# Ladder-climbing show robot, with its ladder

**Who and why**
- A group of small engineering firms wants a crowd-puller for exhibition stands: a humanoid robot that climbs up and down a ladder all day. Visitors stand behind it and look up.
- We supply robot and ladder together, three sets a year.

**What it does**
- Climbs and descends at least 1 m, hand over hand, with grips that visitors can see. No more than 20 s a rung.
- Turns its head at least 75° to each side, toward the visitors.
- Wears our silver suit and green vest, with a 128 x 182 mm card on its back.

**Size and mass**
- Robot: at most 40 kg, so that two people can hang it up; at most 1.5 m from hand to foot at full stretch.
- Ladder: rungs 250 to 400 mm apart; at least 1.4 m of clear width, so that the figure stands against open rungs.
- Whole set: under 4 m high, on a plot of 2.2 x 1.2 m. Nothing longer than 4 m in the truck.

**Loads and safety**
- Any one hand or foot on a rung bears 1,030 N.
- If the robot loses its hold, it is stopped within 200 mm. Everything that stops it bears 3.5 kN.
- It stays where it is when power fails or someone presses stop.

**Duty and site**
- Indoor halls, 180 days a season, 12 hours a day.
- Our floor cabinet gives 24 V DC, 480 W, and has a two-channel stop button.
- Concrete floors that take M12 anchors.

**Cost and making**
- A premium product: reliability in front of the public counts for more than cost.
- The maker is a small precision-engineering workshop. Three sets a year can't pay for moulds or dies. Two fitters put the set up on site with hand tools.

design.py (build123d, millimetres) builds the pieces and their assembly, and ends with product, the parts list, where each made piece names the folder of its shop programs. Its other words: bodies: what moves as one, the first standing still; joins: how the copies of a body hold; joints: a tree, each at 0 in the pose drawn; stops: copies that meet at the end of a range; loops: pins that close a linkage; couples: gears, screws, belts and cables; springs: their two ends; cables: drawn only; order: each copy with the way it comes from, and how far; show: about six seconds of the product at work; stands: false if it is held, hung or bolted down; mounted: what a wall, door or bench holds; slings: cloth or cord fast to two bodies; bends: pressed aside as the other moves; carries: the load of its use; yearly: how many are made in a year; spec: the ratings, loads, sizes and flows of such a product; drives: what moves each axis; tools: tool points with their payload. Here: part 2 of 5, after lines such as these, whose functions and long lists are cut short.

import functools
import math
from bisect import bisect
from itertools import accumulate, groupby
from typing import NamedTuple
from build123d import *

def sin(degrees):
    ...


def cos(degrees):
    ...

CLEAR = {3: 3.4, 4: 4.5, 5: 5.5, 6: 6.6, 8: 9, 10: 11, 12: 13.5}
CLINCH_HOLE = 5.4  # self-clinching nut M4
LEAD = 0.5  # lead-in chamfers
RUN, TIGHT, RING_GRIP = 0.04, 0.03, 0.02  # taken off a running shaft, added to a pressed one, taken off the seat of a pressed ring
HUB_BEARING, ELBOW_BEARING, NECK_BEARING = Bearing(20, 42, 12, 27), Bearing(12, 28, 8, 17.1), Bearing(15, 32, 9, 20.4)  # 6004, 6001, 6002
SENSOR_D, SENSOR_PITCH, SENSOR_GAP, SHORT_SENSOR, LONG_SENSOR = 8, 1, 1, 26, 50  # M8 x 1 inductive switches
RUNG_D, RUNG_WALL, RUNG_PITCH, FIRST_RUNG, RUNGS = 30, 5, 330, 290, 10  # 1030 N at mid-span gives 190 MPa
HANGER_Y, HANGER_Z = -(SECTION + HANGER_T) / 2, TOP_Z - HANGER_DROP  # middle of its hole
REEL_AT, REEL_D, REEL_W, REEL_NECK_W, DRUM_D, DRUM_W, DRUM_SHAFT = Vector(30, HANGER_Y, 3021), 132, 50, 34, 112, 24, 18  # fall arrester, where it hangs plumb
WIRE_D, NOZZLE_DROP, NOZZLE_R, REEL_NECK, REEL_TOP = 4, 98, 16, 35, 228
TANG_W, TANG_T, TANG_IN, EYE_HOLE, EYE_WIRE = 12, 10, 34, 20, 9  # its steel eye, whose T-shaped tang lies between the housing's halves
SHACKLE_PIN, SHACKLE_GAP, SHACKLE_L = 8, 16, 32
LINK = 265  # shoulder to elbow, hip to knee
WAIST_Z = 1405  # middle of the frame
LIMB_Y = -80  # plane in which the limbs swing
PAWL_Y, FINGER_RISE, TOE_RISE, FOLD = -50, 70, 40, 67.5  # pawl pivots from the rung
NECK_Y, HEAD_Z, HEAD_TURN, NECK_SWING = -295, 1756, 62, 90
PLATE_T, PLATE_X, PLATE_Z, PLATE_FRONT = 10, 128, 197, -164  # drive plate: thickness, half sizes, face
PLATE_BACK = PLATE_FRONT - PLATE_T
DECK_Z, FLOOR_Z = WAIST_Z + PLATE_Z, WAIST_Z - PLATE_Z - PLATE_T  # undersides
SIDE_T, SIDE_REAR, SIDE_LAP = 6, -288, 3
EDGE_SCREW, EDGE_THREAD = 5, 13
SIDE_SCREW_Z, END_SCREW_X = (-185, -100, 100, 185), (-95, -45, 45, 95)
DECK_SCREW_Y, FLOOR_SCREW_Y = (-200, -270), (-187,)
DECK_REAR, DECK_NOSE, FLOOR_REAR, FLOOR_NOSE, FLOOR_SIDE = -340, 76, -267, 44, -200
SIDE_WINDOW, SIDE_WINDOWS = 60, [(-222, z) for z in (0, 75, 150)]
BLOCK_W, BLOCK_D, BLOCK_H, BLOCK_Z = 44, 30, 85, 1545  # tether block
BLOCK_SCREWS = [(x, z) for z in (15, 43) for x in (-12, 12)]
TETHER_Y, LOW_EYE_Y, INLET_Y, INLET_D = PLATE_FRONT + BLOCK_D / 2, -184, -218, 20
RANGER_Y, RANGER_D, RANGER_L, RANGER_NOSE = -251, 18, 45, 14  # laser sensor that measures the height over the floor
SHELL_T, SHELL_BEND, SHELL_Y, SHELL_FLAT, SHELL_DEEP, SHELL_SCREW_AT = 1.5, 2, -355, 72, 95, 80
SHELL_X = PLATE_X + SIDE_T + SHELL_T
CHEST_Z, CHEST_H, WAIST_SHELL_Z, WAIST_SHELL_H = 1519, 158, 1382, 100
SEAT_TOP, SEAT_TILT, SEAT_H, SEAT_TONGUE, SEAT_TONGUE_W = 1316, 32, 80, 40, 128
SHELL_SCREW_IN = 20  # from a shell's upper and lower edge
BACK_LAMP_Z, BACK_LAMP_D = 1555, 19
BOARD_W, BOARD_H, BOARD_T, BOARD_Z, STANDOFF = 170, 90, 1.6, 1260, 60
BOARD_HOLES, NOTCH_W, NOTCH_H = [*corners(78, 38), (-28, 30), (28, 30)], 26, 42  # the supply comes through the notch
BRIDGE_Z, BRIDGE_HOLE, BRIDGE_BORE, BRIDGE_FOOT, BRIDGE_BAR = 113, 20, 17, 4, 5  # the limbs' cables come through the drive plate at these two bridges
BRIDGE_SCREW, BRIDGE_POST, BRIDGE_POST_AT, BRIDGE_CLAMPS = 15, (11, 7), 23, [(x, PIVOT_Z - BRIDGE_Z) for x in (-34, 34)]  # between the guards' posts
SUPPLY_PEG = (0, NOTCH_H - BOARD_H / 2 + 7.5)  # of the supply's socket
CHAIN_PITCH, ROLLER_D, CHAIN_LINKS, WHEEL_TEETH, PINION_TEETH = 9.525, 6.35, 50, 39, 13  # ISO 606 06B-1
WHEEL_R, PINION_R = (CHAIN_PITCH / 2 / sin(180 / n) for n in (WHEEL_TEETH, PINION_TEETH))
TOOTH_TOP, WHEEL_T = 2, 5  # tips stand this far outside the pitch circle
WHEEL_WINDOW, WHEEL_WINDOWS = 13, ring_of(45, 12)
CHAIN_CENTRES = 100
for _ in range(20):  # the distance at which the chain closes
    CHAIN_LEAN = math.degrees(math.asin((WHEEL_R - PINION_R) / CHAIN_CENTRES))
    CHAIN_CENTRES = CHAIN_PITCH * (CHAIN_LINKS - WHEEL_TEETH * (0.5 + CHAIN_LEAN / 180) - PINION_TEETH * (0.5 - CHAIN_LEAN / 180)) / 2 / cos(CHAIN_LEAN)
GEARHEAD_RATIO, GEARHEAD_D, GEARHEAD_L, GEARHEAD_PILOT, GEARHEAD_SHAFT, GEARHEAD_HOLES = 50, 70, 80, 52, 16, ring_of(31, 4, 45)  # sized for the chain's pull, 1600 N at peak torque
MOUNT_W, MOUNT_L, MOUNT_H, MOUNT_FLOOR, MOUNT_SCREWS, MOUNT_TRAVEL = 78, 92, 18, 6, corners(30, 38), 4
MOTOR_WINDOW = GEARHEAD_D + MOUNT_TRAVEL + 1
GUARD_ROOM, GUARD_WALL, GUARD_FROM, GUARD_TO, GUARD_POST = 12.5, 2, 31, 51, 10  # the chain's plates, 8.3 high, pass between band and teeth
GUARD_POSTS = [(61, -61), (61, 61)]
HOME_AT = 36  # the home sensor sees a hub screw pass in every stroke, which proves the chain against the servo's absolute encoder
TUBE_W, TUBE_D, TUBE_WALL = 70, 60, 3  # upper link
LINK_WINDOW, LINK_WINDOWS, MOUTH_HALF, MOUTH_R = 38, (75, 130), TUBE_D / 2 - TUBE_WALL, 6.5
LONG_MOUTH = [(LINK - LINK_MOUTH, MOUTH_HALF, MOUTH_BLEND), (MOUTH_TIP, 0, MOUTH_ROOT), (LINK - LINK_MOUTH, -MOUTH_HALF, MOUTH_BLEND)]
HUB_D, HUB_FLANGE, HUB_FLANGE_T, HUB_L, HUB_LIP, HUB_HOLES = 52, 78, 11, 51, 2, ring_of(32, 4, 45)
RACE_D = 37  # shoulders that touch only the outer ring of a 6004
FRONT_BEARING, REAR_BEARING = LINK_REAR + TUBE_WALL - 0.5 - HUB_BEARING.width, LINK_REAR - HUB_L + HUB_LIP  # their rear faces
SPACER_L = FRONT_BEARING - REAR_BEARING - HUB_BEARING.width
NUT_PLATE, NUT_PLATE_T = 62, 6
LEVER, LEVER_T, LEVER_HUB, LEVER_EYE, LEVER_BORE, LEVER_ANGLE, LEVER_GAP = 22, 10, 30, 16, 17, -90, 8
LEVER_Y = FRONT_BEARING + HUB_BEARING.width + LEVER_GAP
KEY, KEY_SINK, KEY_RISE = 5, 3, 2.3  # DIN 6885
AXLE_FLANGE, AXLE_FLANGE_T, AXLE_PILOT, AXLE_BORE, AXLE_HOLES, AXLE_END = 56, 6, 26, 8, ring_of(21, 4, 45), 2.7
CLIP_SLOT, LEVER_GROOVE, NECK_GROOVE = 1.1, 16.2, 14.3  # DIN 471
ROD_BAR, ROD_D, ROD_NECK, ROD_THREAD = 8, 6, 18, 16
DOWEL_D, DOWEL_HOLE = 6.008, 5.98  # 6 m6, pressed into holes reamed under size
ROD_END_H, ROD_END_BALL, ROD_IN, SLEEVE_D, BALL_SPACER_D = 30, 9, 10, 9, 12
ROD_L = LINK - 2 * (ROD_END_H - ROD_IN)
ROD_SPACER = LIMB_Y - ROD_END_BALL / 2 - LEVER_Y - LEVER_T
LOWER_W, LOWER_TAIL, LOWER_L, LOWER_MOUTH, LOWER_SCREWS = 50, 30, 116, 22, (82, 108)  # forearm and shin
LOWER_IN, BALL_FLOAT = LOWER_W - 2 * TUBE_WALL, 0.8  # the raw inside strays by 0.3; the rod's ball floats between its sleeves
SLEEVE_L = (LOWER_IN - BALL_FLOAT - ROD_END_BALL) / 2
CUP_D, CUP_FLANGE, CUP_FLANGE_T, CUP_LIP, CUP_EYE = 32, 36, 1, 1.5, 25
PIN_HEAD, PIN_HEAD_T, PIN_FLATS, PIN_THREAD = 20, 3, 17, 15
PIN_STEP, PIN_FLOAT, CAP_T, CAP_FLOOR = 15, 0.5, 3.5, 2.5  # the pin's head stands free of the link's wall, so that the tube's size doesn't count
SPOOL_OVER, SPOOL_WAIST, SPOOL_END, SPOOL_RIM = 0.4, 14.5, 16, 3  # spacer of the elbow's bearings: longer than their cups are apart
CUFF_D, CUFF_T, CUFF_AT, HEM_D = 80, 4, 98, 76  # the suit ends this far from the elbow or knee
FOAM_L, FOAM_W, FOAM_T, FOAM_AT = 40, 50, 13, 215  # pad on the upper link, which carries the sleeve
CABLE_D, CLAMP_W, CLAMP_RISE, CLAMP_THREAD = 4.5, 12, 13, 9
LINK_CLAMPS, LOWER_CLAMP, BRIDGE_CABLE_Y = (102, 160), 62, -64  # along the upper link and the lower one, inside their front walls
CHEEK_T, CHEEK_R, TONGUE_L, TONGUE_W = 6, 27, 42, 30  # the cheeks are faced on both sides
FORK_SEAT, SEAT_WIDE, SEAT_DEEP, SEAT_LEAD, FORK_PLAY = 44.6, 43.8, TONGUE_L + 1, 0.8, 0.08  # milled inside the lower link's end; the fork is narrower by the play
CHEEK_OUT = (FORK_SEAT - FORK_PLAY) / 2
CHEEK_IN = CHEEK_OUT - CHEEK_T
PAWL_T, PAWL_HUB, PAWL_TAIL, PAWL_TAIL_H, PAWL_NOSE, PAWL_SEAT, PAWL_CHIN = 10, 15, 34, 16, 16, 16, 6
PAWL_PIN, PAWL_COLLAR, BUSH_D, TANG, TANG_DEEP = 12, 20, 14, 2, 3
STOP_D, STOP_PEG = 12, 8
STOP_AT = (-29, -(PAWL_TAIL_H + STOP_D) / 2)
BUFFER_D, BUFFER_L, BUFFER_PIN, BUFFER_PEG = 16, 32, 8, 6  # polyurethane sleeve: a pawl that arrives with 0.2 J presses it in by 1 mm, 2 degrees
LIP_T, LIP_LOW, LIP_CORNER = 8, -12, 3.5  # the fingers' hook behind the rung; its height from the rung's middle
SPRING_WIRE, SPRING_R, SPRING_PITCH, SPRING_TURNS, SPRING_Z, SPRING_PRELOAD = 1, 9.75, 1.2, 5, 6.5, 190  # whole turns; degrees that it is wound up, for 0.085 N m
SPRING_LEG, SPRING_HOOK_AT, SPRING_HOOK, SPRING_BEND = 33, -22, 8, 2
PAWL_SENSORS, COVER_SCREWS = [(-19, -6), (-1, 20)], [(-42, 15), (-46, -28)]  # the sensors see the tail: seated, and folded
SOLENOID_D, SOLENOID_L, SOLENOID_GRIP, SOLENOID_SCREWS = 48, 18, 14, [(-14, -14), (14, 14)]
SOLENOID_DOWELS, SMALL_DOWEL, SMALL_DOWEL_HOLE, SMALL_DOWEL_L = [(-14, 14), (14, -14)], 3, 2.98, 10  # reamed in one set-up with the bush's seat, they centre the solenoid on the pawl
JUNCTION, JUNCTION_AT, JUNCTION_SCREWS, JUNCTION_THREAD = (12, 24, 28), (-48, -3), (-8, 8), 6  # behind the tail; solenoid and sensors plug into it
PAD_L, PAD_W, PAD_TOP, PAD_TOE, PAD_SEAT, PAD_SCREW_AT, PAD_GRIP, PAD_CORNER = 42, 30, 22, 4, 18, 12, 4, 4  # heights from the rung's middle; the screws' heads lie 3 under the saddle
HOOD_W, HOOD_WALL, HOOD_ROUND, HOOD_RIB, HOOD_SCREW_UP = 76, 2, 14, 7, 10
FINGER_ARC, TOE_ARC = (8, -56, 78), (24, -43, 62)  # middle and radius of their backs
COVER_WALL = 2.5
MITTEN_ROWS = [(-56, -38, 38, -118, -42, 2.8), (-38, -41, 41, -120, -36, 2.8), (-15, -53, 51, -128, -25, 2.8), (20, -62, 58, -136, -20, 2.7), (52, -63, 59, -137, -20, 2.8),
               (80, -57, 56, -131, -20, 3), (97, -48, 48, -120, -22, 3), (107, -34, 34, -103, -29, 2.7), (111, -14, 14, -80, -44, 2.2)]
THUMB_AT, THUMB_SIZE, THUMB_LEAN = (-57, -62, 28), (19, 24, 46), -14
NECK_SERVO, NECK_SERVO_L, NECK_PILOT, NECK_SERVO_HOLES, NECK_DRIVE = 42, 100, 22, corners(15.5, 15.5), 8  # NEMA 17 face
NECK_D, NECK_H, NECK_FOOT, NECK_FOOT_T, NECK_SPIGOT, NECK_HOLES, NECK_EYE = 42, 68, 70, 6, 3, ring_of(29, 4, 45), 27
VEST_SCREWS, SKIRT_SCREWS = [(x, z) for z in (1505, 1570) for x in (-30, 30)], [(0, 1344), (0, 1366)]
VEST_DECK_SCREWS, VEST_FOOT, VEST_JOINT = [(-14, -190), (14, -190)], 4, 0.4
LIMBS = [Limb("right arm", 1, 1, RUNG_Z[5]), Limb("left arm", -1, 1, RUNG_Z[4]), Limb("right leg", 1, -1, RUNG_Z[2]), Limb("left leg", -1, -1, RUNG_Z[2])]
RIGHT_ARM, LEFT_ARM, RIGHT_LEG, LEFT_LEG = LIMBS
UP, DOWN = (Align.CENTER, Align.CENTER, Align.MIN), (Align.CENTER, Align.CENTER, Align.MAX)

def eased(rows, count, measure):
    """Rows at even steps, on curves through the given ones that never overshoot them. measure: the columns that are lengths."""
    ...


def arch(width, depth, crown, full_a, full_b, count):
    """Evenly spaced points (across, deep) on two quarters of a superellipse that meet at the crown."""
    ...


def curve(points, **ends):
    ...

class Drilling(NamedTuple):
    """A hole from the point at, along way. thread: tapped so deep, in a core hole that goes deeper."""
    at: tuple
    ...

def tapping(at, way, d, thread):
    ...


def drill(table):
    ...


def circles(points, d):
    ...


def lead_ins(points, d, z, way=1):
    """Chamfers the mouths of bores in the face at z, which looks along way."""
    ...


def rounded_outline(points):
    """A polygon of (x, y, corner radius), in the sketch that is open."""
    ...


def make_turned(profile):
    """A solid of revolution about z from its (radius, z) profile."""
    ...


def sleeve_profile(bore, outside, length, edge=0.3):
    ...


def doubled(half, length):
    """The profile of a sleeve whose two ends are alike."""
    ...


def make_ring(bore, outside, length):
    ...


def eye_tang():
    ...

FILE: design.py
def make_arrester_case():
    """Cast housing about the drum's axis, x. Eye, drum and nozzle lie on one line, so that a fall only pulls on it."""
    r, low = REEL_D / 2, NOZZLE_DROP - NOZZLE_R
    lean = math.degrees(math.asin((r - NOZZLE_R) / low))
    a, b = (r * cos(lean), -r * sin(lean)), (NOZZLE_R * cos(lean), -low - NOZZLE_R * sin(lean))
    right = [(46, 20, 8), (REEL_NECK, 90, 60), (REEL_NECK, REEL_TOP - 50, 40), (14, REEL_TOP, 8)]
    with BuildPart() as case:
        with BuildSketch(Plane.YZ):
            with BuildLine():
                ThreePointArc(a, (0, r), (-a[0], a[1]))
                Line((-a[0], a[1]), (-b[0], b[1]))
                ThreePointArc((-b[0], b[1]), (0, -NOZZLE_DROP), b)
                Line(b, a)
            make_face()
        extrude(amount=REEL_W / 2, both=True)
        fillet(case.faces().filter_by(Axis.X).edges(), 12)
        with BuildPart() as neck:
            with BuildSketch(Plane.YZ):
                add(rounded_outline([*right, *((-y, z, radius) for y, z, radius in right[::-1])]))
            extrude(amount=REEL_NECK_W / 2, both=True)
            fillet(neck.faces().filter_by(Axis.X).edges(), 6)
        with BuildSketch(Plane.YZ):  # ring and hub of the spring's cover, and the neck's rib
            Circle(40)
            Circle(33, mode=Mode.SUBTRACT)
            Circle(17)
        extrude(amount=REEL_W / 2 + 3, both=True)
        with BuildSketch(Plane.YZ):
            with Locations((0, 120)):
                SlotOverall(90, 14, rotation=90)
        extrude(amount=REEL_NECK_W / 2 + 3, both=True)
        with BuildSketch(Plane.YZ):  # the wire's way from the drum to the nozzle
            Polygon((0, 0), (-DRUM_D / 2, -20), (-42, -49), (-WIRE_D, 8 - NOZZLE_DROP), (0, 8 - NOZZLE_DROP), align=None)
        extrude(amount=WIRE_D / 2 + 1, both=True, mode=Mode.SUBTRACT)
        extrude(Plane.YZ * eye_tang(), amount=TANG_T / 2, both=True, mode=Mode.SUBTRACT)
        drill([Drilling((-DRUM_W / 2 - 0.1, 0, 0), (1, 0, 0), DRUM_D + 2 * WIRE_D + 2, DRUM_W + 0.2), Drilling((-REEL_W, 0, 0), (1, 0, 0), DRUM_SHAFT + 0.06, 2 * REEL_W),
               Drilling((0, 0, 0), (0, 0, -1), 2 * WIRE_D, NOZZLE_DROP)])
    return case.part


SHACKLE_SIDE = (SHACKLE_GAP + SHACKLE_PIN) / 2
SHACKLE_CROWN, SHACKLE_WIRE = SHACKLE_L + SHACKLE_PIN - SHACKLE_SIDE, SHACKLE_PIN - 0.4  # middle of the bow's bend, from the pin
SHACKLE_Z = HANGER_Z - (CLEAR[SHACKLE_PIN] - SHACKLE_PIN) / 2 + 0.02  # its pin lies on the floor of the hanger's hole
EYE_Z = SHACKLE_Z - SHACKLE_CROWN - SHACKLE_SIDE + SHACKLE_WIRE / 2 - EYE_HOLE / 2 + 0.02 - REEL_AT.Z


def make_arrester_eye():
    """It rides on the shackle's bow, and the shackle on its pin: the arrester swings both ways into line with its wire"""
    with BuildPart() as eye:
        with Locations(Location((0, 0, EYE_Z), (90, 0, 0))):
            Torus((EYE_HOLE + EYE_WIRE) / 2, EYE_WIRE / 2)
        add(make_turned([(0, REEL_TOP), (10, REEL_TOP), (10, REEL_TOP + 10), (3.5, EYE_Z - (EYE_HOLE + EYE_WIRE) / 2), (0, EYE_Z - (EYE_HOLE + EYE_WIRE) / 2)]))
        extrude(Plane.YZ * eye_tang(), amount=TANG_T / 2, both=True)
    return eye.part


def make_arrester_drum():
    """With its shaft, whose ends show in the housing's hubs."""
    with BuildPart() as drum:
        Cylinder(DRUM_D / 2, DRUM_W)
        Cylinder(DRUM_SHAFT / 2, REEL_W + 10)
    return drum.part


# ================================================================ frame
def on_plate(point):
    """A point of the robot in the drive plate's own x and y."""
    return (point.X, point.Z - WAIST_Z)


def turned_by(points, way, about):
    """Points turned so that their x axis lies along way, in the drive plate's own x and y."""
    x0, y0 = on_plate(about)
    return [(x0 + x * way.X - y * way.Z, y0 + x * way.Z + y * way.X) for x, y in points]


AXLE_AT = [on_plate(limb.pivot) for limb in LIMBS]
MOTOR_AT = [on_plate(limb.motor) for limb in LIMBS]
AXLE_SCREW_AT = [p for limb in LIMBS for p in turned_by(AXLE_HOLES, limb.lever, limb.pivot)]
MOUNT_SCREW_AT = [(x + dx, y + dy) for x, y in MOTOR_AT for dx, dy in MOUNT_SCREWS]
GUARD_SCREW_AT = [p for limb in LIMBS for p in turned_by(GUARD_POSTS, limb.to_motor, limb.pivot)]
HOME_SENSOR_AT = [(x - math.copysign(HOME_AT, x), y) for x, y in AXLE_AT]
STANDOFF_AT = [(x, y + BOARD_Z - WAIST_Z) for x, y in BOARD_HOLES]
BLOCK_SCREW_AT = [(x, z + BLOCK_Z - WAIST_Z) for x, z in BLOCK_SCREWS]
PLATE_WINDOW, PLATE_WINDOWS = (28, 76), [(-102, 0), (102, 0)]
BRIDGE_AT, BRIDGE_SCREW_AT = ([(0, up * z) for up in (1, -1)] for z in (BRIDGE_Z, BRIDGE_Z + BRIDGE_SCREW))
PLATE_TAPS = ([tapping((way * PLATE_X, z, PLATE_T / 2), (-way, 0, 0), EDGE_SCREW, EDGE_THREAD) for way in (-1, 1) for z in SIDE_SCREW_Z]
              + [tapping((x, way * PLATE_Z, PLATE_T / 2), (0, -way, 0), EDGE_SCREW, EDGE_THREAD) for way in (-1, 1) for x in END_SCREW_X])


def make_drive_plate():
    """Carries the four axles and the four drives; z = 0 is its face toward the ladder. Its slots tension the chains."""
    with BuildPart() as plate:
        with BuildSketch():
            Rectangle(2 * PLATE_X, 2 * PLATE_Z)
            with Locations(*PLATE_WINDOWS):
                RectangleRounded(*PLATE_WINDOW, 10, mode=Mode.SUBTRACT)
            circles(MOTOR_AT, MOTOR_WINDOW)
            circles(AXLE_AT, AXLE_PILOT)
            circles(AXLE_SCREW_AT, 6)
            with Locations(*MOUNT_SCREW_AT):
                SlotCenterToCenter(MOUNT_TRAVEL, CLEAR[6], rotation=90, mode=Mode.SUBTRACT)
            circles(BRIDGE_AT, BRIDGE_HOLE)
            circles(GUARD_SCREW_AT + STANDOFF_AT + BRIDGE_SCREW_AT, 4)
            circles(HOME_SENSOR_AT, SENSOR_D)
            circles(BLOCK_SCREW_AT, CLEAR[8])
        extrude(amount=PLATE_T)
        lead_ins(AXLE_AT, AXLE_PILOT, PLATE_T)
        drill(PLATE_TAPS)
    return plate.part


def shell_frame(z, tilt=0):
    """Where a back shell lies: y up its back, z into the robot."""
    return Plane((0, SHELL_Y, z), x_dir=(-1, 0, 0), z_dir=(0, cos(tilt), sin(tilt)))


def shell_screws(high):
    return (SHELL_SCREW_IN - high / 2, high / 2 - SHELL_SCREW_IN)


SEAT_FRAME = shell_frame(SEAT_TOP, SEAT_TILT).shift_origin(shell_frame(SEAT_TOP, SEAT_TILT).from_local_coords((0, -SEAT_TONGUE - SEAT_H / 2, 0)))
SHELLS = [(shell_frame(CHEST_Z), CHEST_H), (shell_frame(WAIST_SHELL_Z), WAIST_SHELL_H), (SEAT_FRAME, SEAT_H)]
SHELL_SCREW_YZ = [(p.Y, p.Z) for frame, high in SHELLS for up in shell_screws(high) for p in [frame.from_local_coords((0, up, SHELL_SCREW_AT))]]
SIDE_SCREW_YZ = ([(PLATE_FRONT - PLATE_T / 2, WAIST_Z + z) for z in SIDE_SCREW_Z] + [(y, DECK_Z + PLATE_T / 2) for y in DECK_SCREW_Y] + [(y, FLOOR_Z + PLATE_T / 2) for y in FLOOR_SCREW_Y])


def on_side(points):
    return [(y - PLATE_FRONT, z - WAIST_Z) for y, z in points]


def make_side_plate():
    high, rear = PLATE_Z + PLATE_T + SIDE_LAP, SIDE_REAR - PLATE_FRONT
    knee = SEAT_TOP - WAIST_Z + 20  # from here down its edge follows the seat shell
    with BuildPart() as plate:
        with BuildSketch():
            add(rounded_outline([(SIDE_LAP, -high, 3), (SIDE_LAP, high, 3), (rear, high, 10), (rear, knee, 20), (rear + (knee + high) * sin(SEAT_TILT) / cos(SEAT_TILT), -high, 8)]))
            circles([(y - PLATE_FRONT, z) for y, z in SIDE_WINDOWS], SIDE_WINDOW)
            circles(on_side(SIDE_SCREW_YZ), CLEAR[EDGE_SCREW])
            circles(on_side(SHELL_SCREW_YZ), 4)
        extrude(amount=SIDE_T)
    return plate.part


def end_plate_taps(ys):
    return [tapping((way * PLATE_X, y - PLATE_FRONT, PLATE_T / 2), (-way, 0, 0), EDGE_SCREW, EDGE_THREAD) for way in (-1, 1) for y in ys]


def end_plate_outline(side, nose, rear):
    right = [(PLATE_X, 0, 0), (PLATE_X, side - PLATE_FRONT, 6), (nose, rear - PLATE_FRONT, 20)]
    return rounded_outline([*right, *((-x, y, r) for x, y, r in right[::-1])])


END_SCREW_AT = [(x, -PLATE_T / 2) for x in END_SCREW_X]
NECK_AT, VEST_SCREW_AT = (0, NECK_Y - PLATE_FRONT), [(x, y - PLATE_FRONT) for x, y in VEST_DECK_SCREWS]
DECK_WINDOW, DECK_WINDOWS, NECK_SCREW_SINK = (76, 72), [(-62, -58), (62, -58)], 4


def make_deck():
    with BuildPart() as deck:
        with BuildSketch():
            add(end_plate_outline(SIDE_REAR + 2, DECK_NOSE - 4, DECK_REAR))
            with Locations(*DECK_WINDOWS):
                RectangleRounded(*DECK_WINDOW, 14, mode=Mode.SUBTRACT)
            circles(END_SCREW_AT, CLEAR[EDGE_SCREW])
            circles(VEST_SCREW_AT, 4)
            with Locations(NECK_AT):
                circles([(0, 0)], NECK_PILOT)
                circles(NECK_HOLES, 5)
        extrude(amount=PLATE_T)
        with Locations((*NECK_AT, PLATE_T)):
            Hole(NECK_BEARING.outside / 2, NECK_SPIGOT + 0.5)
            with Locations(*NECK_SERVO_HOLES):
                CounterBoreHole(CLEAR[3] / 2, 3, NECK_SCREW_SINK)
        lead_ins([NECK_AT], NECK_BEARING.outside, PLATE_T)
        drill(end_plate_taps(DECK_SCREW_Y))
    return deck.part


FLOOR_WINDOW, FLOOR_WINDOWS = 36, [(-48, -44), (48, -44)]


def make_floor_plate():
    with BuildPart() as floor:
        with BuildSketch():
            add(end_plate_outline(FLOOR_SIDE, FLOOR_NOSE, FLOOR_REAR))
            circles(FLOOR_WINDOWS, FLOOR_WINDOW)
            circles(END_SCREW_AT, CLEAR[EDGE_SCREW])
            circles([(0, INLET_Y - PLATE_FRONT)], INLET_D + 0.4)
            circles([(0, RANGER_Y - PLATE_FRONT)], RANGER_D + 0.4)
            circles([(0, LOW_EYE_Y - PLATE_FRONT)], 6)
        extrude(amount=PLATE_T)
        drill(end_plate_taps(FLOOR_SCREW_Y))
    return floor.part


BLOCK_TAPS = [tapping((x, -BLOCK_D / 2, z), (0, 1, 0), 8, 19) for x, z in BLOCK_SCREWS] + [tapping((0, 0, BLOCK_H), (0, 0, -1), 12, 25)]


def make_tether_block():
    with BuildPart() as block:
        Box(BLOCK_W, BLOCK_D, BLOCK_H, align=UP)
        drill(BLOCK_TAPS)
    return block.part


MOUNT_POCKET = GEARHEAD_D + 1


def make_motor_mount():
    """z = 0 lies on the drive plate. Its screws come from behind the plate, where a driver reaches them with chain, guard and limb in place."""
    with BuildPart() as mount:
        with BuildSketch():
            RectangleRounded(MOUNT_W, MOUNT_L, 8)
            circles(MOUNT_SCREWS, 6)
        extrude(amount=MOUNT_H)
        Cylinder(MOUNT_POCKET / 2, MOUNT_H - MOUNT_FLOOR, align=UP, mode=Mode.SUBTRACT)
        with Locations((0, 0, MOUNT_H)):
            Hole(GEARHEAD_PILOT / 2)
            with Locations(*GEARHEAD_HOLES):
                Hole(CLEAR[5] / 2)
        lead_ins([(0, 0)], GEARHEAD_PILOT, MOUNT_H - MOUNT_FLOOR, -1)
    return mount.part


def make_chain_guard():
    """A band round both sprockets that keeps the suit off the chain; x points from the axle to the motor."""
    with BuildPart() as guard:
        with BuildSketch(Plane.XY.offset(GUARD_FROM)):
            for room, mode in ((GUARD_ROOM + GUARD_WALL, Mode.ADD), (GUARD_ROOM, Mode.SUBTRACT)):
                big, small = WHEEL_R + room, PINION_R + room
                a, b = (big * sin(CHAIN_LEAN), big * cos(CHAIN_LEAN)), (CHAIN_CENTRES + small * sin(CHAIN_LEAN), small * cos(CHAIN_LEAN))
                with BuildLine():
                    ThreePointArc(a, (-big, 0), (a[0], -a[1]))
                    Line((a[0], -a[1]), (b[0], -b[1]))
                    ThreePointArc((b[0], -b[1]), (CHAIN_CENTRES + small, 0), b)
                    Line(b, a)
                if mode == Mode.SUBTRACT:
                    for x, y in GUARD_POSTS:
                        with Locations(Location((x, y), -math.copysign(CHAIN_LEAN, y))), Locations((0, -math.copysign(9, y))):
                            Rectangle(GUARD_POST - 2, 18)
                make_face(mode=mode)
        extrude(amount=GUARD_TO - GUARD_FROM)
        with Locations(*GUARD_POSTS):
            Cylinder(GUARD_POST / 2 + 1, GUARD_TO, align=UP)
            with Locations((0, 0, GUARD_TO)):
                CounterBoreHole(CLEAR[4] / 2, 4, GUARD_TO - GUARD_FOOT)
    return guard.part


BRIDGE_H = BRIDGE_CABLE_Y - CLAMP_RISE - PLATE_FRONT


def make_cable_bridge():
    """Its spigot lines the hole in the drive plate, and it holds two cable clamps in line with the limbs' axes; y points away from the waist."""
    (wide, thick), (clamp_x, clamp_y), from_middle = BRIDGE_POST, BRIDGE_CLAMPS[1], (Align.CENTER, Align.MIN)
    with BuildPart() as bridge:
        with BuildSketch():
            Circle(BRIDGE_HOLE / 2 + 1.2)
            Rectangle(wide, BRIDGE_POST_AT, align=from_middle)
            circles([(0, BRIDGE_SCREW)], CLEAR[4])
        extrude(amount=BRIDGE_FOOT)
        Cylinder(BRIDGE_HOLE / 2 - 0.2, PLATE_T + 1, align=DOWN)
        Cylinder(BRIDGE_BORE / 2, 4 * PLATE_T, mode=Mode.SUBTRACT)
        fillet([edge for edge in bridge.edges().filter_by(GeomType.CIRCLE) if abs(edge.radius - BRIDGE_BORE / 2) < 0.01], 0.8)
        with Locations((0, BRIDGE_POST_AT, 0)):
            Box(wide, thick, BRIDGE_H, align=UP)
        with BuildSketch(Plane.XY.offset(BRIDGE_H)):
            with Locations((0, clamp_y)):
                SlotCenterToCenter(2 * clamp_x, CLAMP_W + 4)
            with Locations((0, BRIDGE_POST_AT)):
                Rectangle(wide, clamp_y - BRIDGE_POST_AT, align=from_middle)
            circles(BRIDGE_CLAMPS, CLEAR[4])
        extrude(amount=-BRIDGE_BAR)
    return bridge.part


GUARD_FOOT = 8
SHELL_FACET = SHELL_X - SHELL_FLAT  # the facets lean at 45 degrees
CHEST_WINDOWS, WAIST_WINDOWS, SEAT_WINDOWS = [(-44, -46, 38), (44, -46, 38)], [(-40, 6, 36), (40, 6, 36)], [(0, 0, 44)]  # x, y, diameter in the flat back
CHEST_FACET_HOLES, WAIST_FACET_HOLES, SEAT_FACET_HOLES = [(0, 56), (-46, 5)], [(0, 36)], [(0, 44)]  # y, diameter in each facet
CHEST_CLINCH, WAIST_CLINCH = [(x, z - CHEST_Z) for x, z in VEST_SCREWS], [(x, z - WAIST_SHELL_Z) for x, z in SKIRT_SCREWS]
CHEST_HOLES = [*CHEST_WINDOWS, (0, BACK_LAMP_Z - CHEST_Z, BACK_LAMP_D + 0.2), *((x, y, CLINCH_HOLE) for x, y in CHEST_CLINCH)]
WAIST_HOLES = [*WAIST_WINDOWS, *((x, y, CLINCH_HOLE) for x, y in WAIST_CLINCH)]


def make_back_shell(high, holes, facet_holes, tongue=0):
    """Sheet bent four times by 45 degrees: a flat back on z = 0, two facets, and two flanges on the side plates."""
    def half(t):
        lean = t * math.tan(math.radians(22.5))
        radius = SHELL_BEND + SHELL_T - t
        return [(SHELL_FLAT - lean, t, radius), (SHELL_X - t, SHELL_FACET + lean, radius), (SHELL_X - t, SHELL_DEEP, 0)]

    outer, inner = ([*((-x, y, r) for x, y, r in half(t)[::-1]), *half(t)] for t in (0, SHELL_T))
    with BuildPart() as shell:
        with BuildSketch(Plane.XZ):
            add(rounded_outline(outer + inner[::-1]))
        extrude(amount=high / 2, both=True)
        if tongue:
            with BuildSketch():
                add(rounded_outline([(x, high / 2 + y, r) for x, y, r in ((SEAT_TONGUE_W / 2, 0, 0), (SEAT_TONGUE_W / 2, tongue, 12), (-SEAT_TONGUE_W / 2, tongue, 12), (-SEAT_TONGUE_W / 2, 0, 0))]))
            extrude(amount=SHELL_T)
        drill(Drilling((x, y, 0), (0, 0, 1), d, SHELL_T) for x, y, d in holes)
        for way in (-1, 1):
            drill(Drilling((way * (SHELL_FLAT + SHELL_FACET / 2 + 1), y, SHELL_FACET / 2 - 1), (-way, 0, 1), d, 5) for y, d in facet_holes)
            drill(Drilling((way * SHELL_X, y, SHELL_SCREW_AT), (-way, 0, 0), CLEAR[4], SHELL_T) for y in shell_screws(high))
    return shell.part


def make_chest_shell():
    return make_back_shell(CHEST_H, CHEST_HOLES, CHEST_FACET_HOLES)


def make_waist_shell():
    return make_back_shell(WAIST_SHELL_H, WAIST_HOLES, WAIST_FACET_HOLES)


def make_seat_shell():
    return make_back_shell(SEAT_H, SEAT_WINDOWS, SEAT_FACET_HOLES, SEAT_TONGUE)


def make_board():
    with BuildPart() as board:
        with BuildSketch():
            RectangleRounded(BOARD_W, BOARD_H, 3)
            with Locations((0, -BOARD_H / 2)):
                RectangleRounded(NOTCH_W, 2 * NOTCH_H, 3, mode=Mode.SUBTRACT)
            circles(BOARD_HOLES, 4.3)
            circles([SUPPLY_PEG], 3)
        extrude(amount=BOARD_T)
    return board.part


# ================================================================ limb
AXLE_SEAT, AXLE_NECK = REAR_BEARING - PLATE_BACK, LEVER_Y - PLATE_BACK  # from the flange's face: bearing seat, lever seat
AXLE_L = AXLE_NECK + LEVER_T + AXLE_END
AXLE_PROFILE = [(AXLE_BORE / 2, -AXLE_FLANGE_T), (AXLE_FLANGE / 2 - LEAD, -AXLE_FLANGE_T), (AXLE_FLANGE / 2, LEAD - AXLE_FLANGE_T), (AXLE_FLANGE / 2, 0), (AXLE_PILOT / 2 - RUN / 2, 0),
                (AXLE_PILOT / 2 - RUN / 2, AXLE_SEAT - LEAD), (AXLE_PILOT / 2 - RUN / 2 - LEAD, AXLE_SEAT), (HUB_BEARING.bore / 2, AXLE_SEAT), (HUB_BEARING.bore / 2, AXLE_NECK - 0.2 - LEAD),
                (HUB_BEARING.bore / 2 - LEAD, AXLE_NECK - 0.2), (LEVER_BORE / 2 - RUN / 2, AXLE_NECK - 0.2), (LEVER_BORE / 2 - RUN / 2, AXLE_L - LEAD), (LEVER_BORE / 2 - RUN / 2 - LEAD, AXLE_L), (AXLE_BORE / 2, AXLE_L)]


def make_axle():
    """Stands still in the drive plate; its bore saves weight."""
    with BuildPart() as axle:
        add(make_turned(AXLE_PROFILE))
        with Locations((0, 0, AXLE_NECK + LEVER_T)):
            add(make_ring(LEVER_GROOVE, LEVER_BORE + 2, CLIP_SLOT), mode=Mode.SUBTRACT)
        with BuildSketch(Plane.YZ.offset(KEY_SINK - LEVER_BORE / 2)):
            with Locations((0, AXLE_NECK + LEVER_T)):
                SlotCenterToCenter(2 * LEVER_T, KEY, rotation=90)
        extrude(amount=-2 * KEY, mode=Mode.SUBTRACT)
        drill(Drilling((x, y, 0), (0, 0, -1), CLEAR[6], AXLE_FLANGE_T) for x, y in AXLE_HOLES)
        for z, way in ((-AXLE_FLANGE_T, -1), (AXLE_L, 1)):
            lead_ins([(0, 0)], AXLE_BORE, z, way)
    return axle.part


HUB_BORE = (HUB_BEARING.outside - RING_GRIP) / 2
HUB_PROFILE = [(RACE_D / 2, -HUB_L), (HUB_D / 2 - LEAD, -HUB_L), (HUB_D / 2, LEAD - HUB_L), (HUB_D / 2, -HUB_FLANGE_T), (HUB_FLANGE / 2, -HUB_FLANGE_T), (HUB_FLANGE / 2, -LEAD), (HUB_FLANGE / 2 - LEAD, 0),
               (HUB_BORE + LEAD, 0), (HUB_BORE, -LEAD), (HUB_BORE, HUB_LIP - HUB_L), (RACE_D / 2, HUB_LIP - HUB_L)]


def make_hub():
    with BuildPart() as hub:
        add(make_turned(HUB_PROFILE))
        drill(Drilling((x, y, 0), (0, 0, -1), CLEAR[6], HUB_FLANGE_T) for x, y in HUB_HOLES)
    return hub.part

OUTER_SPACER = sleeve_profile(RACE_D + 1, HUB_BEARING.outside - 0.2, SPACER_L)
# A collar holds each of these spacers in line until the axle or pin is in: in the outer spacer, in the nut plate, in the cups' eyes.
SPACER_BORE, SPACER_R, INNER_COLLAR, LEVER_COLLAR = HUB_BEARING.bore / 2 + 0.15, HUB_BEARING.land / 2 - 0.5, RACE_D / 2 + 0.1, RACE_D / 2 - 0.4
INNER_SPACER = doubled([(SPACER_BORE, 0), (SPACER_R - 0.3, 0), (SPACER_R, 0.3), (SPACER_R, SPACER_L / 2 - 2), (INNER_COLLAR, SPACER_L / 2 - 2)], SPACER_L)
LEVER_SPACER = [(SPACER_BORE, 0), (SPACER_R - 0.3, 0), (SPACER_R, 0.3), (SPACER_R, 3), (LEVER_COLLAR, 3), (LEVER_COLLAR, LEVER_GAP - 0.3), (LEVER_COLLAR - 0.3, LEVER_GAP), (SPACER_BORE, LEVER_GAP)]
SPOOL_L = LOWER_W + 2 * (CUP_FLANGE_T - ELBOW_BEARING.width) + SPOOL_OVER
ELBOW_SPACER = doubled([(ELBOW_BEARING.bore / 2 + 0.1, 0), (SPOOL_END / 2, 0), (SPOOL_END / 2, 0.4), (CUP_EYE / 2 - 0.3, 0.4), (CUP_EYE / 2 - 0.3, SPOOL_RIM), (SPOOL_WAIST / 2, SPOOL_RIM)], SPOOL_L)
BALL_SPACER = sleeve_profile(ROD_D + 0.2, BALL_SPACER_D, ROD_SPACER, 0.2)
DOWEL_SLEEVE = sleeve_profile(ROD_D + 0.2, SLEEVE_D, SLEEVE_L, 0.2)


def tooth_gap(teeth):
    """Points of a tooth gap to ISO 606 that opens along +x: tip, on the flank, end of the roller's seat, and its floor."""
    pitch, seat, flank, span = CHAIN_PITCH / 2 / sin(180 / teeth), 0.505 * ROLLER_D + 0.1, 0.12 * ROLLER_D * (teeth + 2), 70 - 45 / teeth
    end = (pitch - seat * cos(span), seat * sin(span))
    cx, cy = pitch - (seat + flank) * cos(span), (seat + flank) * sin(span)
    far, top = math.hypot(cx, cy), pitch + TOOTH_TOP
    turn = math.atan2(cy, cx) - math.acos((far**2 + top**2 - flank**2) / (2 * far * top))
    tip = (top * math.cos(turn), top * math.sin(turn))
    middle = (math.atan2(end[1] - cy, end[0] - cx) + math.atan2(tip[1] - cy, tip[0] - cx)) / 2
    return tip, (cx + flank * math.cos(middle), cy + flank * math.sin(middle)), end, (pitch - seat, 0)


def toothed(teeth):
    tip, flank, end, floor = tooth_gap(teeth)
    edges = []
    for k in range(teeth):
        at = lambda p, way=1, step=0: Vector(p[0], way * p[1]).rotate(Axis.Z, (k + step) * 360 / teeth)
        arcs = ((at(tip, -1), at(flank, -1), at(end, -1)), (at(end, -1), at(floor), at(end)), (at(end), at(flank), at(tip)), (at(tip), at((math.hypot(*tip), 0), step=0.5), at(tip, -1, 1)))
        edges += [Edge.make_three_point_arc(*arc) for arc in arcs]
    return Face(Wire(edges))


WHEEL_BORE = HUB_D + 0.06


def make_chain_wheel():
    with BuildPart() as wheel:
        with BuildSketch():
            add(toothed(WHEEL_TEETH))
            circles([(0, 0)], WHEEL_BORE)
            circles(HUB_HOLES, CLEAR[6])
            circles(WHEEL_WINDOWS, WHEEL_WINDOW)
        extrude(amount=WHEEL_T)
        lead_ins([(0, 0)], WHEEL_BORE, WHEEL_T)
    return wheel.part


def make_nut_plate():
    """Lies inside the upper link, takes the hub screws and holds the front bearing in."""
    with BuildPart() as plate:
        with BuildSketch():
            RectangleRounded(NUT_PLATE, NUT_PLATE, 8)
            circles([(0, 0)], RACE_D)
            circles(HUB_HOLES, 6)
        extrude(amount=NUT_PLATE_T)
    return plate.part


LINK_BORE = HUB_BEARING.outside + 0.06


def make_upper_link():
    """Box tube along x. Its +y wall is opened at the elbow, for the lower link, and both narrow walls behind the hub, for the cable."""
    with BuildPart() as link:
        with BuildSketch(Plane.YZ.offset(-TUBE_W / 2)):
            Rectangle(TUBE_W, TUBE_D)
            Rectangle(TUBE_W - 2 * TUBE_WALL, TUBE_D - 2 * TUBE_WALL, mode=Mode.SUBTRACT)
        extrude(amount=LINK + TUBE_W)
        with BuildSketch(Plane.XZ):
            with Locations((LINK - MOUTH_R + LINK / 2, 0), (-MOUTH_R - LINK / 2, 0)):
                RectangleRounded(LINK, 2 * MOUTH_HALF, MOUTH_R)
        extrude(amount=TUBE_W, both=True, mode=Mode.SUBTRACT)
        with BuildSketch(Plane.XZ):
            add(rounded_outline([(LINK + TUBE_W, MOUTH_HALF, 0), *LONG_MOUTH, (LINK + TUBE_W, -MOUTH_HALF, 0)]))
        extrude(amount=TUBE_W, dir=(0, 1, 0), mode=Mode.SUBTRACT)
        with BuildSketch():
            with Locations((LINK / 2 - TUBE_W / 2, 0)):
                SlotOverall(LINK + 2 * TUBE_W, TUBE_W)
            circles([(0, 0)], LINK_BORE)
            circles(HUB_HOLES, CLEAR[6])
            circles([(x, 0) for x in LINK_WINDOWS], LINK_WINDOW)
            circles([(x, 0) for x in LINK_CLAMPS], CLEAR[4])
            circles([(LINK, 0)], PIN_STEP)
        extrude(amount=TUBE_D, both=True, mode=Mode.INTERSECT)
        for way in (-1, 1):
            lead_ins([(0, 0)], LINK_BORE, way * TUBE_D / 2, way)
            lead_ins([(LINK, 0)], PIN_STEP, way * TUBE_D / 2, way)
    return link.part


def make_anchor_lever():
    """Keyed on the axle, it holds the inner end of the guide rod."""
    lean = math.degrees(math.asin((LEVER_HUB - LEVER_EYE) / 2 / LEVER))
    a, b = (LEVER_HUB / 2 * sin(lean), LEVER_HUB / 2 * cos(lean)), (LEVER + LEVER_EYE / 2 * sin(lean), LEVER_EYE / 2 * cos(lean))
    with BuildPart() as lever:
        with BuildSketch():
            with BuildLine():
                ThreePointArc(a, (-LEVER_HUB / 2, 0), (a[0], -a[1]))
                Line((a[0], -a[1]), (b[0], -b[1]))
                ThreePointArc((b[0], -b[1]), (LEVER + LEVER_EYE / 2, 0), b)
                Line(b, a)
            make_face()
            circles([(0, 0)], LEVER_BORE)
            Rectangle(LEVER_BORE / 2 + KEY_RISE, KEY, align=(Align.MAX, Align.CENTER), mode=Mode.SUBTRACT)
            circles([(LEVER, 0)], ROD_D)
        extrude(amount=LEVER_T)
        lead_ins([(0, 0)], LEVER_BORE, 0, -1)
    return lever.part


ROD_TIP = [(0, 0), (ROD_D / 2 - LEAD, 0), (ROD_D / 2, LEAD), (ROD_D / 2, ROD_NECK), (ROD_BAR / 2, ROD_NECK + 1)]
ROD_PROFILE = [*ROD_TIP, *((r, ROD_L - z) for r, z in ROD_TIP[::-1])]


def make_guide_rod():
    """Keeps the forearm or shin upright; a rod end is screwed on each end."""
    return make_turned(ROD_PROFILE)


DOWEL_AT = (LEVER * sin(LEVER_ANGLE), LEVER * cos(LEVER_ANGLE))


def make_lower_link():
    """Forearm or shin: square tube along x from the elbow, y outward."""
    with BuildPart() as link:
        with BuildSketch(Plane.YZ.offset(-LOWER_TAIL)):
            Rectangle(LOWER_W, LOWER_W)
            Rectangle(LOWER_IN, LOWER_IN, mode=Mode.SUBTRACT)
        extrude(amount=LOWER_TAIL + LOWER_L)
        with BuildSketch(Plane.XZ):
            with Locations((LOWER_MOUTH - LOWER_L / 2, 0)):
                RectangleRounded(LOWER_L, LOWER_IN, MOUTH_R)
            with Locations(*((x, 0) for x in LOWER_SCREWS)):
                Circle(CLEAR[6] / 2)
        extrude(amount=LOWER_W, both=True, mode=Mode.SUBTRACT)
        with BuildSketch():
            with Locations((LOWER_L, 0)):
                SlotCenterToCenter(2 * LOWER_L, 2 * LOWER_TAIL)
            circles([(0, 0)], CUP_D)
            circles([DOWEL_AT], DOWEL_HOLE)
            circles([(LOWER_CLAMP, 0)], CLEAR[4])
        extrude(amount=LOWER_W, both=True, mode=Mode.INTERSECT)
        with BuildSketch(Plane.YZ.offset(LOWER_L)):  # the fork's seat, and its lead-in
            RectangleRounded(FORK_SEAT, SEAT_WIDE, MOUTH_R)
        extrude(amount=-SEAT_DEEP, mode=Mode.SUBTRACT)
        for more in (SEAT_LEAD, 0):
            with BuildSketch(Plane.YZ.offset(LOWER_L - SEAT_LEAD + more)):
                RectangleRounded(FORK_SEAT + 2 * more, SEAT_WIDE + 2 * more, MOUTH_R + more)
        loft(ruled=True, mode=Mode.SUBTRACT)
        for way in (-1, 1):
            lead_ins([(0, 0)], CUP_D, way * LOWER_W / 2, way)
    return link.part


CUP_R, CUP_BORE, CUP_SEAT = (CUP_D + TIGHT) / 2, (ELBOW_BEARING.outside - RING_GRIP) / 2, CUP_FLANGE_T - ELBOW_BEARING.width
CUP_PROFILE = [(CUP_EYE / 2, CUP_SEAT - CUP_LIP), (CUP_R - LEAD, CUP_SEAT - CUP_LIP), (CUP_R, CUP_SEAT - CUP_LIP + LEAD), (CUP_R, 0), (CUP_FLANGE / 2, 0), (CUP_FLANGE / 2, CUP_FLANGE_T),
               (CUP_BORE + 0.3, CUP_FLANGE_T), (CUP_BORE, CUP_FLANGE_T - 0.3), (CUP_BORE, CUP_SEAT), (CUP_EYE / 2, CUP_SEAT)]
RING_FACE = LOWER_W / 2 + CUP_FLANGE_T  # outer faces of the inner rings, from the middle of the link
PIN_R, STEP_R, PIN_L, STEP_L = (ELBOW_BEARING.bore - RUN / 2) / 2, (PIN_STEP - RUN / 2) / 2, TUBE_D + PIN_FLOAT, TUBE_D / 2 + PIN_FLOAT - RING_FACE - SPOOL_OVER
PIN_PROFILE = [(0, -PIN_L), (PIN_R - LEAD, -PIN_L), (PIN_R, LEAD - PIN_L), (PIN_R, -STEP_L), (STEP_R, -STEP_L), (STEP_R, 0), (PIN_HEAD / 2, 0), (PIN_HEAD / 2, PIN_HEAD_T - LEAD), (PIN_HEAD / 2 - LEAD, PIN_HEAD_T), (0, PIN_HEAD_T)]
PIN_TAP = tapping((0, 0, -PIN_L), (0, 0, 1), 6, PIN_THREAD)
CAP_R, CAP_END = (PIN_STEP + 2 * RING_GRIP) / 2, RING_FACE - TUBE_D / 2
PIN_CAP_PROFILE = [(ELBOW_BEARING.bore / 2, CAP_END), (CAP_R - 0.3, CAP_END), (CAP_R, CAP_END + 0.3), (CAP_R, 0), (PIN_HEAD / 2, 0), (PIN_HEAD / 2, CAP_T - LEAD), (PIN_HEAD / 2 - LEAD, CAP_T), (CLEAR[6] / 2, CAP_T),
                   (CLEAR[6] / 2, CAP_T - CAP_FLOOR), (ELBOW_BEARING.bore / 2, CAP_T - CAP_FLOOR)]


def make_bearing_cup():
    return make_turned(CUP_PROFILE)


def make_elbow_pin():
    """Its step clamps both inner rings and their spacer against the cap; a spanner holds it by its flats."""
    with BuildPart() as pin:
        add(make_turned(PIN_PROFILE))
        Box(2 * PIN_HEAD, PIN_FLATS, 3 * PIN_L, mode=Mode.INTERSECT)
        drill([PIN_TAP])
    return pin.part


def make_pin_cap():
    """Pressed into the link's rear wall from outside, it carries the end of the elbow pin."""
    return make_turned(PIN_CAP_PROFILE)


def make_cuff():
    """Felt ring on the forearm or shin, on which the suit ends"""
    with BuildPart() as cuff:
        with BuildSketch():
            Circle(CUFF_D / 2)
            Rectangle(LOWER_W, LOWER_W, mode=Mode.SUBTRACT)
        extrude(amount=CUFF_T)
    return cuff.part


def make_limb_pad():
    with BuildPart() as pad:
        with BuildSketch():
            RectangleRounded(FOAM_L, FOAM_W, 8)
        extrude(amount=FOAM_T)
    return pad.part


# ================================================================ pawl: x toward the ladder, y up, from its pivot
RUNG_X, TUBE_X = -PAWL_Y, LIMB_Y - PAWL_Y


def along_tube(limb, distance):
    """Height over the pawl's pivot of a place on the lower link."""
    return limb.up * (distance - limb.lower) - limb.rise


def tongue_screws(limb):
    return [(TUBE_X, along_tube(limb, s)) for s in LOWER_SCREWS]


def buffer_at(limb):
    """The folded pawl meets the buffer with the underside of a finger's arm, or with the top of a toe's tail."""
    if limb.up > 0:
        root, end = Vector(PAWL_CHIN, -PAWL_HUB), Vector(RUNG_X - PAD_L / 2, pad_level(limb))
        middle = root + (end - root) * 0.75 + (end - root).normalized().rotate(Axis.Z, -90) * BUFFER_D / 2
    else:
        middle = Vector(STOP_AT[0], (PAWL_TAIL_H + BUFFER_D) / 2)
    return tuple(middle.rotate(Axis.Z, -FOLD))[:2]


JUNCTION_SCREW_AT = [(JUNCTION_AT[0], JUNCTION_AT[1] + y) for y in JUNCTION_SCREWS]


def cheek_seats(limb):
    """Reamed holes: place and diameter."""
    return [((0, 0), BUSH_D), (STOP_AT, STOP_PEG), (buffer_at(limb), BUFFER_PEG)]


def make_cheek(limb):
    """One side of the fork. Its tongue goes into the tube up to the shoulders."""
    rear, front, end, tip, half = TUBE_X - LOWER_W / 2, TUBE_X + LOWER_W / 2, along_tube(limb, LOWER_L), along_tube(limb, LOWER_L - TONGUE_L), TONGUE_W / 2
    tongue = [*([(front, end, 0)] if limb.up > 0 else []), (TUBE_X + half, end, 0), (TUBE_X + half, tip, 3), (TUBE_X - half, tip, 3), (TUBE_X - half, end, 0), (rear, end, 0)]
    r = CHEEK_R
    head = [(rear, r, 10), (r, r, r - 1), (r, -4, r - 1)] if limb.up > 0 else [(rear, -38, 8), (-38, -38, 8), (-20, -r, 10), (r, -r, r - 1), (r, 5, 20), (10, end, 6)]
    with BuildPart() as cheek:
        with BuildSketch():
            add(rounded_outline(tongue + head))
            for point, d in cheek_seats(limb):
                circles([point], d)
            circles(SOLENOID_DOWELS, SMALL_DOWEL_HOLE)
            circles(JUNCTION_SCREW_AT, CLEAR[3])
            circles(PAWL_SENSORS, SENSOR_D)
            circles(SOLENOID_SCREWS, 3)
            circles(COVER_SCREWS, 4)
            circles(tongue_screws(limb), 6)
        extrude(amount=CHEEK_T)
        for z, way in ((0, -1), (CHEEK_T, 1)):
            for point, d in cheek_seats(limb):
                lead_ins([point], d, z, way)
    return cheek.part


def pad_level(limb):
    return PAD_TOP - limb.rise


def pawl_taps(limb):
    return [tapping((RUNG_X + way * PAD_SCREW_AT, pad_level(limb), PAWL_T / 2), (0, 1, 0), 4, 10) for way in (-1, 1)]


def hood_screw(limb):
    return (RUNG_X, pad_level(limb) + HOOD_SCREW_UP)


LIP_X = RUNG_X + PAD_L / 2 + 0.2


def pawl_outline(limb, lip_corner=LIP_CORNER):
    seat, tail, hub, low = pad_level(limb), PAWL_TAIL_H / 2, PAWL_HUB, LIP_LOW - limb.rise
    toe = [(RUNG_X - PAD_L / 2 - 6, seat, 2), (RUNG_X + PAD_L / 2, seat, 2), (RUNG_X + PAWL_NOSE, seat + PAWL_NOSE, 4)]
    hook = [(RUNG_X - PAD_L / 2, seat, 2), (LIP_X, seat, lip_corner), (LIP_X, low + 5, 4), (LIP_X + 3, low - 1, 1.5), (LIP_X + LIP_T, low + 7, 6), (LIP_X + LIP_T, seat, 12), (RUNG_X + PAWL_NOSE, seat + PAWL_NOSE, 12)]
    return rounded_outline([(-PAWL_TAIL, tail, 3), (-PAWL_TAIL, -tail, 2), (-hub, -tail, 7), (-8, -hub, 8), (PAWL_CHIN, -hub, 7), *(hook if limb.up > 0 else toe), (12, hub - 1, 14), (-8, hub, 8), (-hub, tail, 7)])


def make_pawl(limb):
    """The rung pushes its nose up and its tail down on the stop pin, so it holds without power. The fingers' lip takes the pull away from the ladder."""
    with BuildPart() as pawl:
        with BuildSketch():
            add(pawl_outline(limb))
            circles([(0, 0)], PAWL_SEAT)
            Rectangle(PAWL_SEAT / 2 + KEY_RISE, KEY, align=(Align.MIN, Align.CENTER), mode=Mode.SUBTRACT)
            circles([hood_screw(limb)], 4)
        extrude(amount=PAWL_T)
        lead_ins([(0, 0)], PAWL_SEAT, 0, -1)
        drill(pawl_taps(limb))
    return pawl.part


JOURNAL, SEAT_R, PIN_END, PIN_SHOULDER = (PAWL_PIN - RUN) / 2, PAWL_SEAT / 2 + TIGHT, CHEEK_OUT - 0.2, CHEEK_IN - 1.2
PILOT_R, SEAT_END = PAWL_SEAT / 2 - 0.05, PAWL_T / 2 - 2  # the pawl slides over the pilot and finds the key before the seat grips
PAWL_PIN_PROFILE = [(0, -PIN_END), (JOURNAL - LEAD, -PIN_END), (JOURNAL, LEAD - PIN_END), (JOURNAL, -PIN_SHOULDER), (PAWL_COLLAR / 2, -PIN_SHOULDER), (PAWL_COLLAR / 2, -PAWL_T / 2), (SEAT_R, -PAWL_T / 2),
                    (SEAT_R, SEAT_END), (PILOT_R, SEAT_END + 0.3), (PILOT_R, PIN_SHOULDER - 0.3), (PILOT_R - 0.3, PIN_SHOULDER), (JOURNAL, PIN_SHOULDER), (JOURNAL, PIN_END - LEAD), (JOURNAL - LEAD, PIN_END), (0, PIN_END)]


def fork_pin_profile(d, peg):
    """A pin that is pressed into both cheeks up to its shoulders."""
    r = (peg + TIGHT) / 2
    half = [(0, -PIN_END), (r - LEAD, -PIN_END), (r, LEAD - PIN_END), (r, -CHEEK_IN), (d / 2, -CHEEK_IN)]
    return doubled(half, 0)


STOP_PROFILE, BUFFER_PIN_PROFILE = fork_pin_profile(STOP_D, STOP_PEG), fork_pin_profile(BUFFER_PIN, BUFFER_PEG)
SLOT_DEEP = TANG_DEEP + 0.5


def make_pawl_pin():
    """Its key clocks the slot to the pawl."""
    with BuildPart() as pin:
        add(make_turned(PAWL_PIN_PROFILE))
        with Locations((0, 0, PIN_END)):  # slot for the solenoid's tang
            Box(2 * PAWL_PIN, TANG + 0.1, SLOT_DEEP, align=DOWN, mode=Mode.SUBTRACT)
        with BuildSketch(Plane.YZ.offset(PAWL_SEAT / 2 - KEY_SINK)):
            SlotCenterToCenter(PAWL_T, KEY, rotation=90)
        extrude(amount=2 * KEY, mode=Mode.SUBTRACT)
    return pin.part


def make_stop_pin():
    return make_turned(STOP_PROFILE)


# The pawl's spring: one leg lies under the stop pin, the other hooks over the tail. Folding winds it tighter.
SPRING_HOOK_Y = (PAWL_TAIL_H + SPRING_WIRE) / 2
SPRING_ARM = math.sqrt(SPRING_HOOK_AT**2 + SPRING_HOOK_Y**2 - SPRING_R**2)
SPRING_FROM = math.degrees(math.atan2(STOP_AT[1], STOP_AT[0]) - math.acos((SPRING_R + (STOP_D + SPRING_WIRE) / 2) / math.hypot(*STOP_AT))) % 360  # where its legs leave the coil
SPRING_TO = math.degrees(math.atan2(SPRING_HOOK_Y, SPRING_HOOK_AT) + math.atan2(SPRING_ARM, SPRING_R))
SPRING_WIND = 360 * SPRING_TURNS + (SPRING_FROM - SPRING_TO) % 360
SPRING_HIGH = SPRING_PITCH * SPRING_WIND / 360
SPRING_ON, SPRING_OFF = (Vector(SPRING_R * cos(a), SPRING_R * sin(a), z) for a, z in ((SPRING_FROM, SPRING_Z + SPRING_HIGH), (SPRING_TO, SPRING_Z)))
SPRING_HEADING = Vector(sin(SPRING_FROM), -cos(SPRING_FROM))
SPRING_TIPS = SPRING_ON - SPRING_HEADING * SPRING_LEG, Vector(SPRING_HOOK_AT, SPRING_HOOK_Y, SPRING_Z - SPRING_HOOK)


def make_pawl_spring():
    with BuildPart() as spring:
        with Locations((0, 0, SPRING_Z - SPRING_WIRE / 2)):
            add(make_ring(2 * SPRING_R - SPRING_WIRE - 0.1, 2 * SPRING_R + SPRING_WIRE + 0.1, SPRING_HIGH + SPRING_WIRE))
        for points in ((SPRING_ON, SPRING_TIPS[0]), (SPRING_OFF, (SPRING_HOOK_AT, SPRING_HOOK_Y, SPRING_Z), SPRING_TIPS[1])):
            with BuildLine() as leg:
                FilletPolyline(*points, radius=SPRING_BEND) if len(points) > 2 else Line(*points)
            with BuildSketch(Plane(leg.line @ 0, z_dir=leg.line % 0)):
                Circle(SPRING_WIRE / 2 - 0.01)
            sweep(path=leg.line)
    return spring.part


PAD_BORE = 8


def make_rung_pad():
    """Saddle that slides along the rung as the link swings; its origin is the middle of the rung."""
    with BuildPart() as pad:
        with BuildSketch():
            add(rounded_outline([(-PAD_L / 2, PAD_TOE, 0), (PAD_L / 2, PAD_TOE, 0), (PAD_L / 2, PAD_TOP, PAD_CORNER), (-PAD_L / 2, PAD_TOP, PAD_CORNER)]))
            circles([(0, RUNG_D / 2 - PAD_SEAT)], 2 * PAD_SEAT)
        extrude(amount=PAD_W / 2, both=True)
        with Locations(Plane((0, 0, 0), x_dir=(1, 0, 0), z_dir=(0, -1, 0))), Locations((-PAD_SCREW_AT, 0), (PAD_SCREW_AT, 0)):
            CounterBoreHole(CLEAR[4] / 2, PAD_BORE / 2, PAD_TOP - PAD_GRIP)
    return pad.part


def make_hood(limb):
    """Fingers or toe cap: a hollow hood over the pawl, with a rib on each side of it."""
    x, y, radius = FINGER_ARC if limb.up > 0 else TOE_ARC
    seat, tip, nose = pad_level(limb), PAD_TOE + 2 - limb.rise, RUNG_X + PAD_L / 2 + 1
    with BuildPart() as hood:
        with BuildPart(mode=Mode.PRIVATE) as inside:
            with Locations((x, y, 0)):
                Cylinder(radius - HOOD_WALL, HOOD_W - 2 * HOOD_WALL)
            fillet(inside.edges().filter_by(GeomType.CIRCLE), HOOD_ROUND - HOOD_WALL)
        with Locations((x, y, 0)):
            Cylinder(radius, HOOD_W)
        fillet(hood.edges().filter_by(GeomType.CIRCLE), HOOD_ROUND)
        add(inside.part, mode=Mode.SUBTRACT)
        with Locations((x, y, 0)):
            Cylinder(radius - 1, 2 * HOOD_RIB)
            Cylinder(radius - HOOD_WALL + 0.2, PAWL_T, mode=Mode.SUBTRACT)
        with BuildSketch():
            Polygon((RUNG_X - PAD_L / 2, seat), (nose, seat), (nose, tip), (2 * RUNG_X, tip), (2 * RUNG_X, 40), (14, 40), align=None)
            circles([(0, 0)], 2 * CHEEK_R + 6)
        extrude(amount=HOOD_W, both=True, mode=Mode.INTERSECT)
        if limb.up > 0:  # the cheeks pass between the fingers
            with Locations(*((2 * RUNG_X, -16, way * (CHEEK_IN + CHEEK_T / 2)) for way in (-1, 1))):
                Box(4 * RUNG_X, 2 * limb.rise, CHEEK_T + 2, align=(Align.CENTER, Align.MAX, Align.CENTER), mode=Mode.SUBTRACT)
        with Locations((*hood_screw(limb), HOOD_W / 2)):
            CounterBoreHole(CLEAR[4] / 2, 4, HOOD_W / 2 - HOOD_RIB, depth=HOOD_W / 2)
    return hood.part


def oval(z, x0, x1, y0, y1, full):
    half = arch(x1 - x0, (y1 - y0) / 2, 0.5, full, full, 13)
    return Face(Wire([curve([Vector(x0 + s, (y0 + y1) / 2 + way * deep, z) for way, points in ((1, half[:-1]), (-1, half[:0:-1])) for s, deep in points], periodic=True)]))


def cover_rows(rows, wall):
    """Rows of a mitten, or with a wall of the room inside it, which is open below."""
    rows, out = eased(rows, 22, range(5)), []
    for k, row in enumerate(rows):
        a, b = rows[max(k - 1, 0)], rows[min(k + 1, len(rows) - 1)]
        slope = (b[4] - b[3] + b[2] - b[1] - a[4] + a[3] - a[2] + a[1]) / 4 / (b[0] - a[0])
        across = wall / math.hypot(1, slope)
        z = row[0] + across * slope
        if k in (0, len(rows) - 1):
            z = row[0] - wall * (1 if k else 0.4)
        if not out or (z > out[-1][0] + 0.2 and (k == len(rows) - 1 or z < rows[-1][0] - wall - 0.2)):
            out.append((z, row[1] + across, row[2] - across, row[3] + across, row[4] - across, row[5]))
    return out


COVER_BOSS = 4  # between a cheek and the head of a cover screw


def make_cover(limb, outside, extra, room, window):
    """Mitten or boot: a hood that goes over the fork from behind; extra is its thumb or skids, window the half outline of its mouth."""
    with BuildPart() as cover:
        add(outside)
        add(extra)
        add(room, mode=Mode.SUBTRACT)
        for way in (-1, 1):
            for y, z in COVER_SCREWS:
                foot = Plane((way * CHEEK_OUT, PAWL_Y + y, limb.rise + z), z_dir=(way, 0, 0))
                add(Solid.make_cylinder(6, 40, foot) & outside.moved(Pos(-way, 0, 0)))
                drill([Drilling(foot.origin, foot.z_dir, CLEAR[4], 60), Drilling(foot.offset(COVER_BOSS).origin, foot.z_dir, 8, 60)])
        with BuildSketch(Plane.XZ.offset(-LIMB_Y - 2)):
            add(rounded_outline([*window, *((-x, z, r) for x, z, r in window[::-1])]))
        extrude(amount=LIMB_Y, mode=Mode.SUBTRACT)
    return cover.part


@functools.cache
def make_right_mitten():
    outside, room = (loft([oval(*row) for row in cover_rows(MITTEN_ROWS, wall)]) for wall in (0, COVER_WALL))
    thumb = Location(THUMB_AT, (0, THUMB_LEAN, 0)) * Solid.make_sphere(1).rotate(Axis.Z, 20).transform_geometry(Matrix([[THUMB_SIZE[0], 0, 0, 0], [0, THUMB_SIZE[1], 0, 0], [0, 0, THUMB_SIZE[2], 0]]))
    return make_cover(RIGHT_ARM, outside, thumb, room, [(30, -70, 0), (30, -47, 4), (40.5, -29, 10), (42, 95.5, 2), (24, 99.5, 6)])


def make_left_mitten():
    return mirror(make_right_mitten(), about=Plane.YZ)
